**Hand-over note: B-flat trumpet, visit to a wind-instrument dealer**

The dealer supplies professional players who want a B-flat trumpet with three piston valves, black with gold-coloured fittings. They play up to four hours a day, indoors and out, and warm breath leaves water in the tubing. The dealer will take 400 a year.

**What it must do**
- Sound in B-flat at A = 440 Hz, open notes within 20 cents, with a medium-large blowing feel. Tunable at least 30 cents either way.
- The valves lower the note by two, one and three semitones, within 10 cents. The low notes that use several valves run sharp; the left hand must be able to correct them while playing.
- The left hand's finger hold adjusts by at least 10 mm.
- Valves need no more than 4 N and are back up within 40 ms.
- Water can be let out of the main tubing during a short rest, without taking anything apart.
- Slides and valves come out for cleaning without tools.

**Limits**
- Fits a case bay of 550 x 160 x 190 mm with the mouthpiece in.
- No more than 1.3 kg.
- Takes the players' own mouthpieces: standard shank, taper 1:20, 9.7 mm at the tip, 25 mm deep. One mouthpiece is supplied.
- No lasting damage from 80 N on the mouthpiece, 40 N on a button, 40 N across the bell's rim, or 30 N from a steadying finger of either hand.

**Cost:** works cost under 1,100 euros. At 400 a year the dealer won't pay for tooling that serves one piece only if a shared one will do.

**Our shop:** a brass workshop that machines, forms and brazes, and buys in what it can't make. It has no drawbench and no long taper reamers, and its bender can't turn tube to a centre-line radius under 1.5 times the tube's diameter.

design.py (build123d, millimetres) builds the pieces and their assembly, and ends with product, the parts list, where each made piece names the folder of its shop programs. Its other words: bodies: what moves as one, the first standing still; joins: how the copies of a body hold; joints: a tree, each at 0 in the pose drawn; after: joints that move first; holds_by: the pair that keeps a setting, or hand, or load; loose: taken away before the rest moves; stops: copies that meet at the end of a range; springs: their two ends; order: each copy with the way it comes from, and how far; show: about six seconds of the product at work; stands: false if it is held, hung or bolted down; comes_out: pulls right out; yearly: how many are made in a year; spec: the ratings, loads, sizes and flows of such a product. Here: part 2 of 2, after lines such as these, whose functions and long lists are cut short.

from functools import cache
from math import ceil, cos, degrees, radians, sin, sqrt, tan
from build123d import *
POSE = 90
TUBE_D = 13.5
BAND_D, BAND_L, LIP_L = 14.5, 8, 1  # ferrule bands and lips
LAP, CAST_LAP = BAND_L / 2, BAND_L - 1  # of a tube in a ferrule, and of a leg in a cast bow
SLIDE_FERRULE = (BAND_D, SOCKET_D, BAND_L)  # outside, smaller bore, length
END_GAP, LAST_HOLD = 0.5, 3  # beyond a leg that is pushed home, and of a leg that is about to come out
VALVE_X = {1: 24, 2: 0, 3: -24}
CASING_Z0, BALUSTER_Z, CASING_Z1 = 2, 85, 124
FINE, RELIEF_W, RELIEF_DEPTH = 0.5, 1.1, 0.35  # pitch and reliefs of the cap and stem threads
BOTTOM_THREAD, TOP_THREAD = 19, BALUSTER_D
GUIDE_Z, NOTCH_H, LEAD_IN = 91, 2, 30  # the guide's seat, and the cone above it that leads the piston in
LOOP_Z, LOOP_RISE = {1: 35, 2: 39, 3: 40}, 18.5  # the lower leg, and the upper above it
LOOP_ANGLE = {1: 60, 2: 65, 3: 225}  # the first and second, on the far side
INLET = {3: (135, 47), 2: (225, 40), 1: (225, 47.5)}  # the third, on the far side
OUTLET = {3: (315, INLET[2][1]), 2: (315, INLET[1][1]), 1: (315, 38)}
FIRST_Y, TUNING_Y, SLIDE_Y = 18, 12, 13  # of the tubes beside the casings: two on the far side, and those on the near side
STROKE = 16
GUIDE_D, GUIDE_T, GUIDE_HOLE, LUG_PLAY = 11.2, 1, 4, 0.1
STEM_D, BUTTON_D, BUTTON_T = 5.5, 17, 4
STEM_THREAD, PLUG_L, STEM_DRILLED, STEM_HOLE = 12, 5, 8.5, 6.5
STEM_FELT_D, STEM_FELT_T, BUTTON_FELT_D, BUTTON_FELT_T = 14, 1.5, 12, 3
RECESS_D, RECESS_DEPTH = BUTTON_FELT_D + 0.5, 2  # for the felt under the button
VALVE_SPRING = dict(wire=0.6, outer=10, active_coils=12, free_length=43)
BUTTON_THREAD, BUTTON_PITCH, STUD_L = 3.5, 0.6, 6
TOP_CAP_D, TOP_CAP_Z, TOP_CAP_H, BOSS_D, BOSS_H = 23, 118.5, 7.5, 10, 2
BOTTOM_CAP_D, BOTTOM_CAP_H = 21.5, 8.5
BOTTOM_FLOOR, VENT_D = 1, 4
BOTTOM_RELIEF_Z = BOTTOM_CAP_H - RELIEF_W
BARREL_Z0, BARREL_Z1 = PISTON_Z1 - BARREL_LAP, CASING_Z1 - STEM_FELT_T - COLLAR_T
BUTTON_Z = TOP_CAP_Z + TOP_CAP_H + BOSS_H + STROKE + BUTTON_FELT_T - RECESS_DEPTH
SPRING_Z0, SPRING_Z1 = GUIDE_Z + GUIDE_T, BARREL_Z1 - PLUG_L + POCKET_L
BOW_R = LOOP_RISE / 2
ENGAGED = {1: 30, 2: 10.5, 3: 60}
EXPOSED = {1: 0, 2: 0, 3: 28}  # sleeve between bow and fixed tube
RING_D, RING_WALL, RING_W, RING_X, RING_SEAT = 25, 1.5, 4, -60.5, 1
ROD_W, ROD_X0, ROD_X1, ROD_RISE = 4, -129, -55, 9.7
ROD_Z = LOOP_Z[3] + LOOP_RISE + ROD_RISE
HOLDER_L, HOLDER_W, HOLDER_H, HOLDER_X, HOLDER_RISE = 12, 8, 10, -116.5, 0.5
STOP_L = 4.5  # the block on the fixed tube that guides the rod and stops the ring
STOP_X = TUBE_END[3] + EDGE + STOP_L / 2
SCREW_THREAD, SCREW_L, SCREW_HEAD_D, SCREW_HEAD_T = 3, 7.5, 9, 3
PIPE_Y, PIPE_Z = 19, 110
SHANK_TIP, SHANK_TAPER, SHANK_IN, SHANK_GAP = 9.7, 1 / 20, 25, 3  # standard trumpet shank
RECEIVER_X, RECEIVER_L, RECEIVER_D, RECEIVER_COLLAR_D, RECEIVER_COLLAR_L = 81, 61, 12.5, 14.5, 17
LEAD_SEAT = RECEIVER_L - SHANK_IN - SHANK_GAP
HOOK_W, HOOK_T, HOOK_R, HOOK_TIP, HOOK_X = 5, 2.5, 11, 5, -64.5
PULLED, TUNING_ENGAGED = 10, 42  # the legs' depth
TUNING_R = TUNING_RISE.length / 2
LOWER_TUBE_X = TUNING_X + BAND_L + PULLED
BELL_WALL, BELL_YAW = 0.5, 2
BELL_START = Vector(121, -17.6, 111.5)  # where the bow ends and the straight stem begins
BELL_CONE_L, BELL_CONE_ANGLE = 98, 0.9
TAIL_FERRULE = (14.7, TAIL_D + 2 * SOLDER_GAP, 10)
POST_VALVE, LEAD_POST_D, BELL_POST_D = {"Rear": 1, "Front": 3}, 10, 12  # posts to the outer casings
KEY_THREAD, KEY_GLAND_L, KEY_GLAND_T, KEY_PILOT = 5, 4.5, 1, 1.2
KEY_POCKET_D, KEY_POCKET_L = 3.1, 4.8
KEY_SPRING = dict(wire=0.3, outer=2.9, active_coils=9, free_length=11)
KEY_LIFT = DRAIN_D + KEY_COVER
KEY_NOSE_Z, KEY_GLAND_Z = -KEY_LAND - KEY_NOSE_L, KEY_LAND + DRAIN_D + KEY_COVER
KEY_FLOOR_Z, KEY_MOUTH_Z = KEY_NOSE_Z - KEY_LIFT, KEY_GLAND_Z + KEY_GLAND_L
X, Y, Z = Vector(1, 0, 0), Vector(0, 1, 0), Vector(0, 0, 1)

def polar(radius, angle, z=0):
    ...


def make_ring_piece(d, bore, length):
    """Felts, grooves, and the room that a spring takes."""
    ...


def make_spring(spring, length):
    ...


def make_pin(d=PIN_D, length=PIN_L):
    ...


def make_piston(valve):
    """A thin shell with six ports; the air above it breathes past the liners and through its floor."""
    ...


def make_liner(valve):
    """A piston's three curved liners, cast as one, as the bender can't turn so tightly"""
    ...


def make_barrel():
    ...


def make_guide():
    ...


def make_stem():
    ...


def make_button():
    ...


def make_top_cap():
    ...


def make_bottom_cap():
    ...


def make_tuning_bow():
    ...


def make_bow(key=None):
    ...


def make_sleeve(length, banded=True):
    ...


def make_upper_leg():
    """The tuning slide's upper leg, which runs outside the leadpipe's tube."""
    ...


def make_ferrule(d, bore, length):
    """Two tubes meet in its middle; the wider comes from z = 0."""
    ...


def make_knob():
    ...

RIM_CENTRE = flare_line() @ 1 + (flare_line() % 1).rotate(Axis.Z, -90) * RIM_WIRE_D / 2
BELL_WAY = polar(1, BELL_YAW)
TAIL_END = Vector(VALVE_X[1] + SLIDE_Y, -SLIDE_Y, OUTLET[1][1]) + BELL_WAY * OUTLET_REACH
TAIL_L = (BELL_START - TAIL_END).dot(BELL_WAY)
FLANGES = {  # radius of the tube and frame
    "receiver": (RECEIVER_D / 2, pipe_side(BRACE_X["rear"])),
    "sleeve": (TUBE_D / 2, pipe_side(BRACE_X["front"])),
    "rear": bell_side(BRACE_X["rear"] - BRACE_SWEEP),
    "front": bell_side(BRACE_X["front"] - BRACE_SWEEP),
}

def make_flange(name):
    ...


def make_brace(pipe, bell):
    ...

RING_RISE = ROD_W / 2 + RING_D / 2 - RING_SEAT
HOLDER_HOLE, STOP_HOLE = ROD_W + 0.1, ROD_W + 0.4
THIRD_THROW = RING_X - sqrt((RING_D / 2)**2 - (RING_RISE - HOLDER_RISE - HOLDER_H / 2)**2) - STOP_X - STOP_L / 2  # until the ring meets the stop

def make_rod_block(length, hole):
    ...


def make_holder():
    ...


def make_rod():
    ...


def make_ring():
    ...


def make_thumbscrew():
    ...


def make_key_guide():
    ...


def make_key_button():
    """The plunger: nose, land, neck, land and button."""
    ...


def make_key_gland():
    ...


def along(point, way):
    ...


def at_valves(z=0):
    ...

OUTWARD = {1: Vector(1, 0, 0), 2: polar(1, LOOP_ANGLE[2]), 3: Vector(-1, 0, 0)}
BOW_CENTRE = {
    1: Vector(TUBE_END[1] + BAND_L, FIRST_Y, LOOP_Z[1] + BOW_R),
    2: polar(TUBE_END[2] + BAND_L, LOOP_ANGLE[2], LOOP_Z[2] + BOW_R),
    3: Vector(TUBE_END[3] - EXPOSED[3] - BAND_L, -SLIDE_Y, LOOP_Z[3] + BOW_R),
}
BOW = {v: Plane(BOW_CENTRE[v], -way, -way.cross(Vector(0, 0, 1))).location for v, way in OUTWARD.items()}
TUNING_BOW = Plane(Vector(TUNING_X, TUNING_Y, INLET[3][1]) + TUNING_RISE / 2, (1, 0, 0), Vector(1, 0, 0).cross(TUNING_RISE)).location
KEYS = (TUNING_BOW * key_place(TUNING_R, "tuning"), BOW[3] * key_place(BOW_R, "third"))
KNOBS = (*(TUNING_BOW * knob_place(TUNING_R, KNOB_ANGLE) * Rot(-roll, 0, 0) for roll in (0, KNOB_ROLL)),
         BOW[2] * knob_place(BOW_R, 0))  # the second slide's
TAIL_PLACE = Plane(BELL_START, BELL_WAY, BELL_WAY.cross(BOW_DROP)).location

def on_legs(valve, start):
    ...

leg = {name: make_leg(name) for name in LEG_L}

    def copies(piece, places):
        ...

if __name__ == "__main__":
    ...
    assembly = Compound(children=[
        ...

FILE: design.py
        FLANGES["receiver"][1] * make_flange("receiver"),  # Receiver flange-1
        FLANGES["sleeve"][1] * make_flange("sleeve"),  # Sleeve flange-1
        FLANGES["rear"][1] * make_flange("rear"),  # Rear bell flange-1
        FLANGES["front"][1] * make_flange("front"),  # Front bell flange-1
        FLANGES["receiver"][1] * make_brace("receiver", "rear"),  # Rear brace-1
        FLANGES["sleeve"][1] * make_brace("sleeve", "front"),  # Front brace-1

        TUNING_BOW * make_tuning_bow(),  # Tuning bow-1
        TUNING_BOW * along((0, TUNING_R, 0), X) * make_upper_leg(),  # Upper tuning leg-1
        TUNING_BOW * along((LAP, -TUNING_R, 0), X) * leg["lower"],  # Lower tuning leg-1
        TUNING_BOW * along((0, -TUNING_R, 0), X) * make_ferrule(*SLIDE_FERRULE),  # Slide ferrule-1
        *copies(make_bow(), (BOW[1], BOW[2])),  # Slide bow
        BOW[3] * make_bow("third"),  # Third bow-1
        *copies(make_knob(), KNOBS),  # Pull knob
        *copies(leg[1], on_legs(1, BAND_L - CAST_LAP)),  # First slide leg
        *copies(leg[2], on_legs(2, BAND_L - CAST_LAP)),  # Second slide leg
        *copies(leg[3], on_legs(3, BAND_L - CAST_LAP)),  # Third slide leg
        *copies(make_sleeve(EXPOSED[3], banded=False), on_legs(3, BAND_L)),  # Third slide sleeve
        Pos(STOP_X, -SLIDE_Y, ROD_Z) * make_rod_block(STOP_L, STOP_HOLE),  # Slide stop-1
        Pos(HOLDER_X, -SLIDE_Y, ROD_Z) * make_holder(),  # Ring holder-1
        Pos(RING_X, -SLIDE_Y, ROD_Z) * make_rod(),  # Ring rod-1
        along((RING_X, -SLIDE_Y - RING_W / 2, ROD_Z + RING_RISE), (0, 1, 0)) * make_ring(),  # Finger ring-1
        Pos(HOLDER_X, -SLIDE_Y, ROD_Z + ROD_W / 2) * make_thumbscrew(),  # Thumbscrew-1
        *copies(make_key_guide(), KEYS),  # Key guide
        *copies(make_spring(KEY_SPRING, KEY_LIFT + KEY_POCKET_L), [key * Pos(0, 0, KEY_FLOOR_Z) for key in KEYS]),  # Key spring
        *copies(make_key_button(), KEYS),  # Key button
        *copies(make_key_gland(), KEYS),  # Key gland
        Pos(VALVE_X[1], 0, 0) * make_piston(1),  # First piston-1
        Pos(VALVE_X[2], 0, 0) * make_piston(2),  # Second piston-1
        Pos(VALVE_X[3], 0, 0) * make_piston(3),  # Third piston-1
        Pos(VALVE_X[1], 0, 0) * make_liner(1),  # First liner-1
        Pos(VALVE_X[2], 0, 0) * make_liner(2),  # Second liner-1
        Pos(VALVE_X[3], 0, 0) * make_liner(3),  # Third liner-1
        *copies(make_barrel(), at_valves()),  # Spring barrel
        *copies(make_pin(), at_valves()),  # Barrel pin
        *copies(make_guide(), at_valves(GUIDE_Z)),  # Valve guide
        *copies(make_spring(VALVE_SPRING, SPRING_Z1 - SPRING_Z0), at_valves(SPRING_Z0)),  # Valve spring
        *copies(make_stem(), at_valves(BARREL_Z1)),  # Valve stem
        *copies(make_ring_piece(STEM_FELT_D, STEM_D, STEM_FELT_T), at_valves(CASING_Z1 - STEM_FELT_T)),  # Stem felt
        *copies(make_top_cap(), at_valves(TOP_CAP_Z)),  # Top cap
        *copies(make_ring_piece(BUTTON_FELT_D, STEM_D, BUTTON_FELT_T), at_valves(BUTTON_Z + RECESS_DEPTH - BUTTON_FELT_T)),  # Button felt
        *copies(make_button(), at_valves(BUTTON_Z)),  # Finger button
        *copies(make_bottom_cap(), at_valves()),  # Bottom cap
    ])
    assembly.locate(Rot(0, 0, POSE))

# What the product is made of, how it is joined, moves and goes together
BLACK, GOLD = "#14141c paint", "gold"
TUBE, BAR = "brass C260", "brass C360"
CAST = "phosphor bronze"  # C260 can't be cast, and casting brass loses its zinc in the wet windway
ORDINAL = {1: "First", 2: "Second", 3: "Third"}
MADE = {
    (TUBE, BLACK): (*(f"{n} {piece}" for n in ORDINAL.values() for piece in ("casing", "slide tube")), "Lower tuning tube", "Outlet knuckle", "Leadpipe", "Leadpipe sleeve",
                    "Finger hook", "Bell", "Far bell tail", "Near bell tail", "Tail ferrule", "Receiver flange", "Sleeve flange", "Rear bell flange", "Front bell flange"),
    ("nickel silver", BLACK): ("Rear brace", "Front brace"),
    (BAR, BLACK): ("Casing spacer", "Tube stay", "Tube brace", "Slide stop", *(f"{end} {tube} post" for end in POST_VALVE for tube in ("leadpipe", "bell")), "Receiver"),
    (CAST, BLACK): ("Link knuckle",),
    (TUBE, GOLD): ("Tuning bow", "Upper tuning leg", "Slide ferrule", "Third slide sleeve", "Finger ring"),
    (BAR, GOLD): ("Slide stay", "Ring holder", "Ring rod", "Thumbscrew", "Pull knob", "Key guide", "Key gland", "Valve stem", "Top cap", "Finger button", "Bottom cap"),
    (CAST, GOLD): ("Slide bow", "Third bow"),
    (CAST, "bronze"): tuple(f"{n} liner" for n in ORDINAL.values()),
    (BAR, "silver"): ("Mouthpiece", "Mouthpiece shank"),
    (TUBE, "brass"): (*(f"{n} slide leg" for n in ORDINAL.values()), "Upper tuning tube", "Lower tuning leg", "Rim wire", "Spring barrel", "Barrel pin", "Valve guide"),
    ("nickel silver", "nickel silver"): tuple(f"{n} piston" for n in ORDINAL.values()),
    ("stainless steel 304", "stainless steel"): ("Valve spring", "Key spring"),
    ("felt", "dark grey felt"): ("Stem felt", "Button felt"),
    ("stainless steel 303", "stainless steel"): ("Key button",),
}


def thread(male, d, z0, z1, pitch=FINE):
    return {"male": male, "d": d, "pitch": pitch, "from": [0, 0, z0], "to": [0, 0, z1]}

THREADS = {
    **{f"{n} casing": [thread(True, BOTTOM_THREAD, CASING_Z0, BOTTOM_RELIEF_Z), thread(True, TOP_THREAD, CASING_Z1, TOP_CAP_Z + RELIEF_W)] for n in ORDINAL.values()},
    "Top cap": [thread(False, TOP_THREAD, 0, CASING_Z1 - TOP_CAP_Z - RELIEF_W)],
    "Bottom cap": [thread(False, BOTTOM_THREAD, BOTTOM_CAP_H, BOTTOM_FLOOR + RELIEF_W)],
    "Spring barrel": [thread(False, STEM_THREAD, BARREL_Z1, BARREL_Z1 - PLUG_L - 1)],
    "Valve stem": [thread(True, STEM_THREAD, -PLUG_L, -RELIEF_W), thread(False, BUTTON_THREAD, BUTTON_Z - BARREL_Z1, BUTTON_Z - BARREL_Z1 - STUD_L - 1, BUTTON_PITCH)],
    "Finger button": [thread(True, BUTTON_THREAD, -STUD_L, -RELIEF_W, BUTTON_PITCH)],
    "Ring holder": [thread(False, SCREW_THREAD, HOLDER_RISE + HOLDER_H / 2, HOLDER_HOLE / 2)],
    "Thumbscrew": [thread(True, SCREW_THREAD, 0, SCREW_L - 3)],
    "Key guide": [thread(False, KEY_THREAD, KEY_MOUTH_Z, KEY_GLAND_Z + FINE)],
    "Key gland": [thread(True, KEY_THREAD, KEY_GLAND_Z, KEY_MOUTH_Z - RELIEF_W)],
}
PIECES = {name: {"folder": name.lower().replace(" ", "_"), "material": material, "finish": finish, **({"threads": THREADS[name]} if name in THREADS else {})}
          for (material, finish), names in MADE.items() for name in names}
PIECES["Bell"]["set"] = True  # the rim is rolled over its wire before the bell is mounted and lacquered

KEY_UP = [Plane(key).z_dir for key in KEYS]
KEY_BOW = ("Tuning bow-1", "Third bow-1")
BOW_COPY = {1: "Slide bow-1", 2: "Slide bow-2", 3: "Third bow-1"}
BELL_OUT = BELL_WAY.rotate(Axis.Z, -90)
BRACES = {end: (f"{pipe} flange-1", f"{end} brace-1", f"{end} bell flange-1") for end, pipe in (("Rear", "Receiver"), ("Front", "Sleeve"))}


def both(name, first=1):
    return [f"{name}-{first}", f"{name}-{first + 1}"]


def chain(*names):
    """Each copy is soldered or torch-brazed to the next."""
    return [[a, b, "solder"] for a, b in zip(names, names[1:])]


def put(names, way=None, travel=30):
    return {"put": [names] if isinstance(names, str) else names, **({"from": way, "travel": travel} if way is not None else {})}


def group(name, *steps):
    return {"group": name, "steps": list(steps)}


def brace_steps(end):
    pipe, brace, bell = BRACES[end]
    return group(f"{end} brace", put(brace), put(pipe, Y), put(bell, BELL_OUT)), put(f"@{end} brace", Y, 40)


def key_mount(k):
    return put(f"Key guide-{k + 1}", -Plane(KEYS[k]).x_dir)


def knob_mount(k):
    return put(f"Pull knob-{k + 1}", Plane(KNOBS[k]).z_dir)


def key_steps(k):
    return [put(f"Key {piece}-{k + 1}", KEY_UP[k], 22) for piece in ("spring", "button", "gland")]


def valve_steps(v):
    tip_guide = {"put": [f"Valve guide-{v}"], "turn": {"at": Vector(VALVE_X[v], 0, GUIDE_Z + GUIDE_T / 2), "axis": X, "angle": 90}, "path": [Z * STROKE / 2, X * 30]}
    return (group(f"valve {v}", put(f"{ORDINAL[v]} piston-1"), put(f"{ORDINAL[v]} liner-1", Z, 65), put(f"Spring barrel-{v}", Z), put(f"Barrel pin-{v}", X),
                  tip_guide, put(f"Valve spring-{v}", Z, 40), put(f"Valve stem-{v}", Z), put(f"Stem felt-{v}", Z)),
            put(f"@valve {v}", Z, 110), put(f"Top cap-{v}", Z, 40),
            group(f"button {v}", put(f"Finger button-{v}"), put(f"Button felt-{v}", -Z)), put(f"@button {v}", Z), put(f"Bottom cap-{v}", -Z))


def posed(item):
    """Turns every point and direction by POSE."""
    if isinstance(item, dict):
        return {key: posed(value) for key, value in item.items()}
    if isinstance(item, list):
        return [posed(value) for value in item]
    return item.rotate(Axis.Z, POSE) if isinstance(item, Vector) else item


product = posed({
    "name": "B-flat trumpet",
    "yearly": 400,
    "pieces": PIECES,
    # Caps, stems, glands and finger buttons are screwed finger-tight against shoulders, and come off for oiling; they have no joints of their own
    "bodies": {
        "frame": [],
        **{f"piston {v}": [f"{n} piston-1", f"{n} liner-1", *(f"{piece}-{v}" for piece in ("Spring barrel", "Barrel pin", "Valve stem", "Stem felt", "Finger button", "Button felt"))]
           for v, n in ORDINAL.items()},
        "tuning slide": ["Tuning bow-1", "Upper tuning leg-1", "Lower tuning leg-1", "Slide ferrule-1", *both("Pull knob"), "Key guide-1", "Key gland-1", "Key spring-1"],
        "slide 1": [BOW_COPY[1], *both("First slide leg")],
        "slide 2": [BOW_COPY[2], *both("Second slide leg"), "Pull knob-3"],
        "slide 3": [BOW_COPY[3], *both("Third slide leg"), *both("Third slide sleeve"), "Slide stay-1", "Ring holder-1", "Key guide-2", "Key gland-2", "Key spring-2"],
        "ring": ["Ring rod-1", "Finger ring-1"],
        "thumbscrew": ["Thumbscrew-1"],
        **{f"key {n}": [f"Key button-{n}"] for n in (1, 2)},
        "mouthpiece": ["Mouthpiece-1", "Mouthpiece shank-1"],
    },
    "joins": [
        # Silver-brazed by torch, in jigs, before soft solder goes on these pieces
        *[join for n in (1, 2) for join in chain("Third casing-1", f"Casing spacer-{n}", "Second casing-1", f"Casing spacer-{n + 2}", "First casing-1")],
        *chain("Lower tuning tube-1", "Third casing-1", "Link knuckle-1", "Second casing-1", "Link knuckle-2", "First casing-1", "Outlet knuckle-1"),
        *[[tube, f"{n} casing-1", "solder"] for n in ORDINAL.values() for tube in both(f"{n} slide tube")],
        *[join for end in BRACES for join in chain(*BRACES[end])],
        *[[f"Key guide-{n}", bow, "solder"] for n, bow in enumerate(KEY_BOW, 1)],  # drilled and reamed afterwards
        *chain("Pull knob-1", "Tuning bow-1", "Pull knob-2"), *chain("Pull knob-3", BOW_COPY[2]), *chain("Slide stop-1", "Third slide tube-2"),
        *[[f"{n} liner-1", f"{n} piston-1", "solder"] for n in ORDINAL.values()],
        *chain("Mouthpiece shank-1", "Mouthpiece-1"),
        # The tail's halves are wired together and brazed in their laps
        *chain("Bell-1", "Far bell tail-1", "Near bell tail-1", "Bell-1"),
        # Soft-soldered, lead-free
        *chain("First slide tube-1", "Tube stay-1", "First slide tube-2"),
        *chain("Lower tuning tube-1", "Tube brace-1", "Third slide tube-1", "Tube stay-2", "Third slide tube-2"),
        *[join for end, v in POST_VALVE.items() for join in chain("Leadpipe-1", f"{end} leadpipe post-1", f"{ORDINAL[v]} casing-1", f"{end} bell post-1", "Far bell tail-1", f"{end} bell flange-1")],
        *chain("Upper tuning tube-1", "Leadpipe sleeve-1", "Leadpipe-1", "Receiver-1", "Receiver flange-1"),
        *chain("Finger hook-1", "Leadpipe sleeve-1", "Sleeve flange-1"),
        *chain("Outlet knuckle-1", "Tail ferrule-1", "Far bell tail-1"), *chain("Tail ferrule-1", "Near bell tail-1"), *chain("Bell-1", "Rim wire-1"),
        *chain("Upper tuning leg-1", "Tuning bow-1", "Slide ferrule-1", "Lower tuning leg-1"),
        *[[leg, BOW_COPY[v], "solder"] for v, n in ORDINAL.items() for leg in both(f"{n} slide leg")],
        *chain("Third slide leg-1", "Third slide sleeve-1", "Slide stay-1", "Third slide sleeve-2", "Third slide leg-2"),
        *chain("Ring holder-1", "Third slide sleeve-2"), *chain("Ring rod-1", "Finger ring-1"),
        *[join for v, n in ORDINAL.items() for join in chain(f"{n} piston-1", f"Spring barrel-{v}", f"Barrel pin-{v}", f"{n} piston-1")],
        # Contact cement
        *[[f"Button felt-{v}", f"Finger button-{v}", "glue"] for v in VALVE_X],
    ],
    "joints": [
        *[{"name": f"valve {v}", "type": "slide", "on": "frame", "moves": f"piston {v}", "at": Vector(x, 0, LOOP_Z[v]), "axis": -Z, "range": [0, STROKE]} for v, x in VALVE_X.items()],
        # These three slides stay where they are set by the drag of their grease, and pull right out just past their ranges
        {"name": "tuning", "type": "slide", "on": "frame", "moves": "tuning slide", "at": Vector(LOWER_TUBE_X, TUNING_Y, INLET[3][1]), "axis": -X, "range": [-PULLED, TUNING_ENGAGED - LAST_HOLD], "comes_out": True},
        *[{"name": f"pull {v}", "type": "slide", "on": "frame", "moves": f"slide {v}", "at": BOW_CENTRE[v] - Z * BOW_R, "axis": OUTWARD[v], "range": [0, ENGAGED[v] - LAST_HOLD], "comes_out": True} for v in (1, 2)],
        # The third is oiled and is thrown by its ring, as far as the stop; it comes off once the ring's rod is drawn out
        {"name": "pull 3", "type": "slide", "on": "frame", "moves": "slide 3", "at": BOW_CENTRE[3] - Z * BOW_R, "axis": OUTWARD[3], "range": [0, THIRD_THROW]},
        {"name": "clamp", "type": "screw", "on": "slide 3", "moves": "thumbscrew", "at": Vector(HOLDER_X, -SLIDE_Y, ROD_Z), "axis": Z, "pitch": FINE, "range": [0, 8 * 360], "comes_out": True},
        {"name": "reach", "type": "slide", "on": "slide 3", "moves": "ring", "at": Vector(HOLDER_X, -SLIDE_Y, ROD_Z), "axis": X, "range": [-THIRD_THROW, HOLDER_X + HOLDER_L / 2 - ROD_X0],
         "after": {"clamp": 360}, "holds_by": ["Thumbscrew-1", "Ring rod-1"], "comes_out": True},
        *[{"name": f"drain {k + 1}", "type": "slide", "on": slide, "moves": f"key {k + 1}", "at": KEYS[k].position, "axis": -KEY_UP[k], "range": [0, KEY_LIFT]}
          for k, slide in enumerate(("tuning slide", "slide 3"))],
        # The shank wedges in its taper, which holds and seals it
        {"name": "shank", "type": "slide", "on": "frame", "moves": "mouthpiece", "at": Vector(RECEIVER_X + RECEIVER_L, PIPE_Y, PIPE_Z), "axis": X, "range": [0, SHANK_IN], "loose": True},
    ],
    "stops": [
        *[{"joint": f"valve {v}", "at": at, "between": [f"{felt} felt-{v}", f"Top cap-{v}"]} for v in VALVE_X for at, felt in ((0, "Stem"), (STROKE, "Button"))],
        {"joint": "tuning", "at": -PULLED, "between": ["Slide ferrule-1", "Lower tuning tube-1"]},
        *[{"joint": f"pull {v}", "at": 0, "between": [copy, f"{ORDINAL[v]} slide tube-1"]} for v, copy in {**BOW_COPY, 3: "Third slide sleeve-1"}.items()],
        *[{"joint": joint, "at": at, "between": ["Finger ring-1", "Slide stop-1"]} for joint, at in (("pull 3", THIRD_THROW), ("reach", -THIRD_THROW))],
        *[{"joint": f"drain {n}", "at": at, "between": [f"Key button-{n}", f"Key {piece}-{n}"]} for n in (1, 2) for at, piece in ((0, "gland"), (KEY_LIFT, "guide"))],
    ],
    "springs": [
        *[{"copy": f"Valve spring-{v}", "from": ["frame", Vector(x, 0, SPRING_Z0)], "to": [f"piston {v}", Vector(x, 0, SPRING_Z1)]} for v, x in VALVE_X.items()],
        *[{"copy": f"Key spring-{k + 1}", "from": [slide, (KEYS[k] * Pos(0, 0, KEY_FLOOR_Z)).position], "to": [f"key {k + 1}", (KEYS[k] * Pos(0, 0, KEY_NOSE_Z + KEY_POCKET_L)).position]}
          for k, slide in enumerate(("tuning slide", "slide 3"))],
    ],
    "order": [
        # Fixed tubes and leadpipe are set parallel on their slides, which then come out again for lacquer and plating
        put("Third casing-1"), put(both("Casing spacer"), X), put("Link knuckle-1", polar(1, OUTLET[3][0])), put("Second casing-1", -polar(1, INLET[2][0])),
        put(both("Casing spacer", 3), X), put("Link knuckle-2", polar(1, OUTLET[2][0])), put("First casing-1", -polar(1, INLET[1][0])),
        *[put(both(f"{n} slide tube"), polar(1, LOOP_ANGLE[v])) for v, n in ORDINAL.items()],
        put("Lower tuning tube-1", polar(1, INLET[3][0])), put("Outlet knuckle-1", polar(1, OUTLET[1][0])),
        put("Slide stop-1", Z), put("Tube stay-1", X), put("Tube stay-2", -X, 50), put("Tube brace-1", -X, 80),
        put([f"{end} bell post-1" for end in POST_VALVE], -Y), put("Tail ferrule-1", BELL_WAY),
        group("bell", put("Rim wire-1"), put("Bell-1", -BELL_WAY, 80), put("Far bell tail-1", Plane(TAIL_PLACE).z_dir), put("Near bell tail-1", -Plane(TAIL_PLACE).z_dir)),
        {"put": ["@bell"], "path": [polar(TAIL_FERRULE[2] / 2 + END_GAP, BELL_YAW - BELL_CONE_ANGLE), BELL_OUT * 80]},
        *brace_steps("Rear"), *brace_steps("Front"), put([f"{end} leadpipe post-1" for end in POST_VALVE], Y),
        group("leadpipe", put("Leadpipe-1"), put("Receiver-1", X, 40), put("Leadpipe sleeve-1", -X), put("Upper tuning tube-1", -X, 60), put("Finger hook-1", Z)), put("@leadpipe", Y, 40),
        *[step for v in VALVE_X for step in valve_steps(v)],
        group("slide 1", put(BOW_COPY[1]), put(both("First slide leg"), -OUTWARD[1])), put("@slide 1", OUTWARD[1], 40),
        group("slide 2", put(BOW_COPY[2]), knob_mount(2), put(both("Second slide leg"), -OUTWARD[2])), put("@slide 2", OUTWARD[2]),
        group("sleeves", put("Third slide sleeve-1"), put("Slide stay-1", Z), put("Third slide sleeve-2", Z), put("Ring holder-1", Z)),
        group("slide 3", put(BOW_COPY[3]), key_mount(1), put(both("Third slide leg"), X), put("@sleeves", X, 100), *key_steps(1)),
        {"put": ["@slide 3"], "path": [-X * (ENGAGED[3] + 2), -Z * 70]},
        group("ring", put("Ring rod-1"), put("Finger ring-1", Z)),
        {"put": ["@ring"], "path": [X * (STOP_X + STOP_L - ROD_X0), -Y * 40]}, {"put": ["Thumbscrew-1"], "path": [Z * SCREW_L, -Y * 40]},
        group("tuning slide", put("Tuning bow-1"), key_mount(0), knob_mount(0), knob_mount(1), put(["Upper tuning leg-1", "Slide ferrule-1"], X), put("Lower tuning leg-1", X), *key_steps(0)),
        {"put": ["@tuning slide"], "path": [-X * (TUNING_ENGAGED + 2), Y * 50]},
        group("mouthpiece", put("Mouthpiece shank-1"), put("Mouthpiece-1", X)), put("@mouthpiece", X, 40),
    ],
    "show": [
        {"move": {"tuning": -PULLED / 2}, "seconds": 0.6},
        {"move": {"valve 1": STROKE, "valve 3": STROKE, "pull 3": THIRD_THROW}, "seconds": 0.9},
        {"move": {"valve 2": STROKE, "valve 3": 0, "pull 3": 0}, "seconds": 0.9},
        {"move": {"valve 2": 0}, "seconds": 0.5},
        {"move": {"valve 1": 0, "valve 2": STROKE}, "seconds": 0.5},
        {"move": {"valve 3": STROKE}, "seconds": 0.5},
        {"move": {"valve 2": 0, "valve 3": 0}, "seconds": 0.5},
        {"move": {"drain 1": KEY_LIFT, "drain 2": KEY_LIFT}, "seconds": 0.7},
        {"move": {"drain 1": 0, "drain 2": 0, "tuning": 0}, "seconds": 0.7},
    ],
    "stands": False,
    "spec": {
        "size": [139, 496, 172],
        "grams": 1170,
        "loads": [
            {"on": "Finger hook-1", "newtons": 40, "way": X, "at": Vector(HOOK_X + HOOK_R, PIPE_Y, PIPE_Z + TUBE_D / 2 + HOOK_R)},
            {"on": "Finger ring-1", "newtons": 40, "way": X, "at": Vector(RING_X + RING_D / 2, -SLIDE_Y, ROD_Z + RING_RISE)},
            {"on": "Bell-1", "newtons": 50, "way": -Z, "at": BELL_START - BELL_WAY * RIM_CENTRE.Y + Z * RIM_CENTRE.X},
            {"on": "Mouthpiece-1", "newtons": 100, "way": -X},
            {"joint": "valve 1", "newtons": 50},
        ],
        "flows": [{"of": "air", "bar": 0.07, "in": Vector(RECEIVER_X + LEAD_SEAT - 2, PIPE_Y, PIPE_Z), "out": TAIL_END + BELL_WAY * TAIL_L / 3, "open": {f"valve {v}": at for v in VALVE_X}, "bore": 8}
                  for at in (0, STROKE)],
    },
})
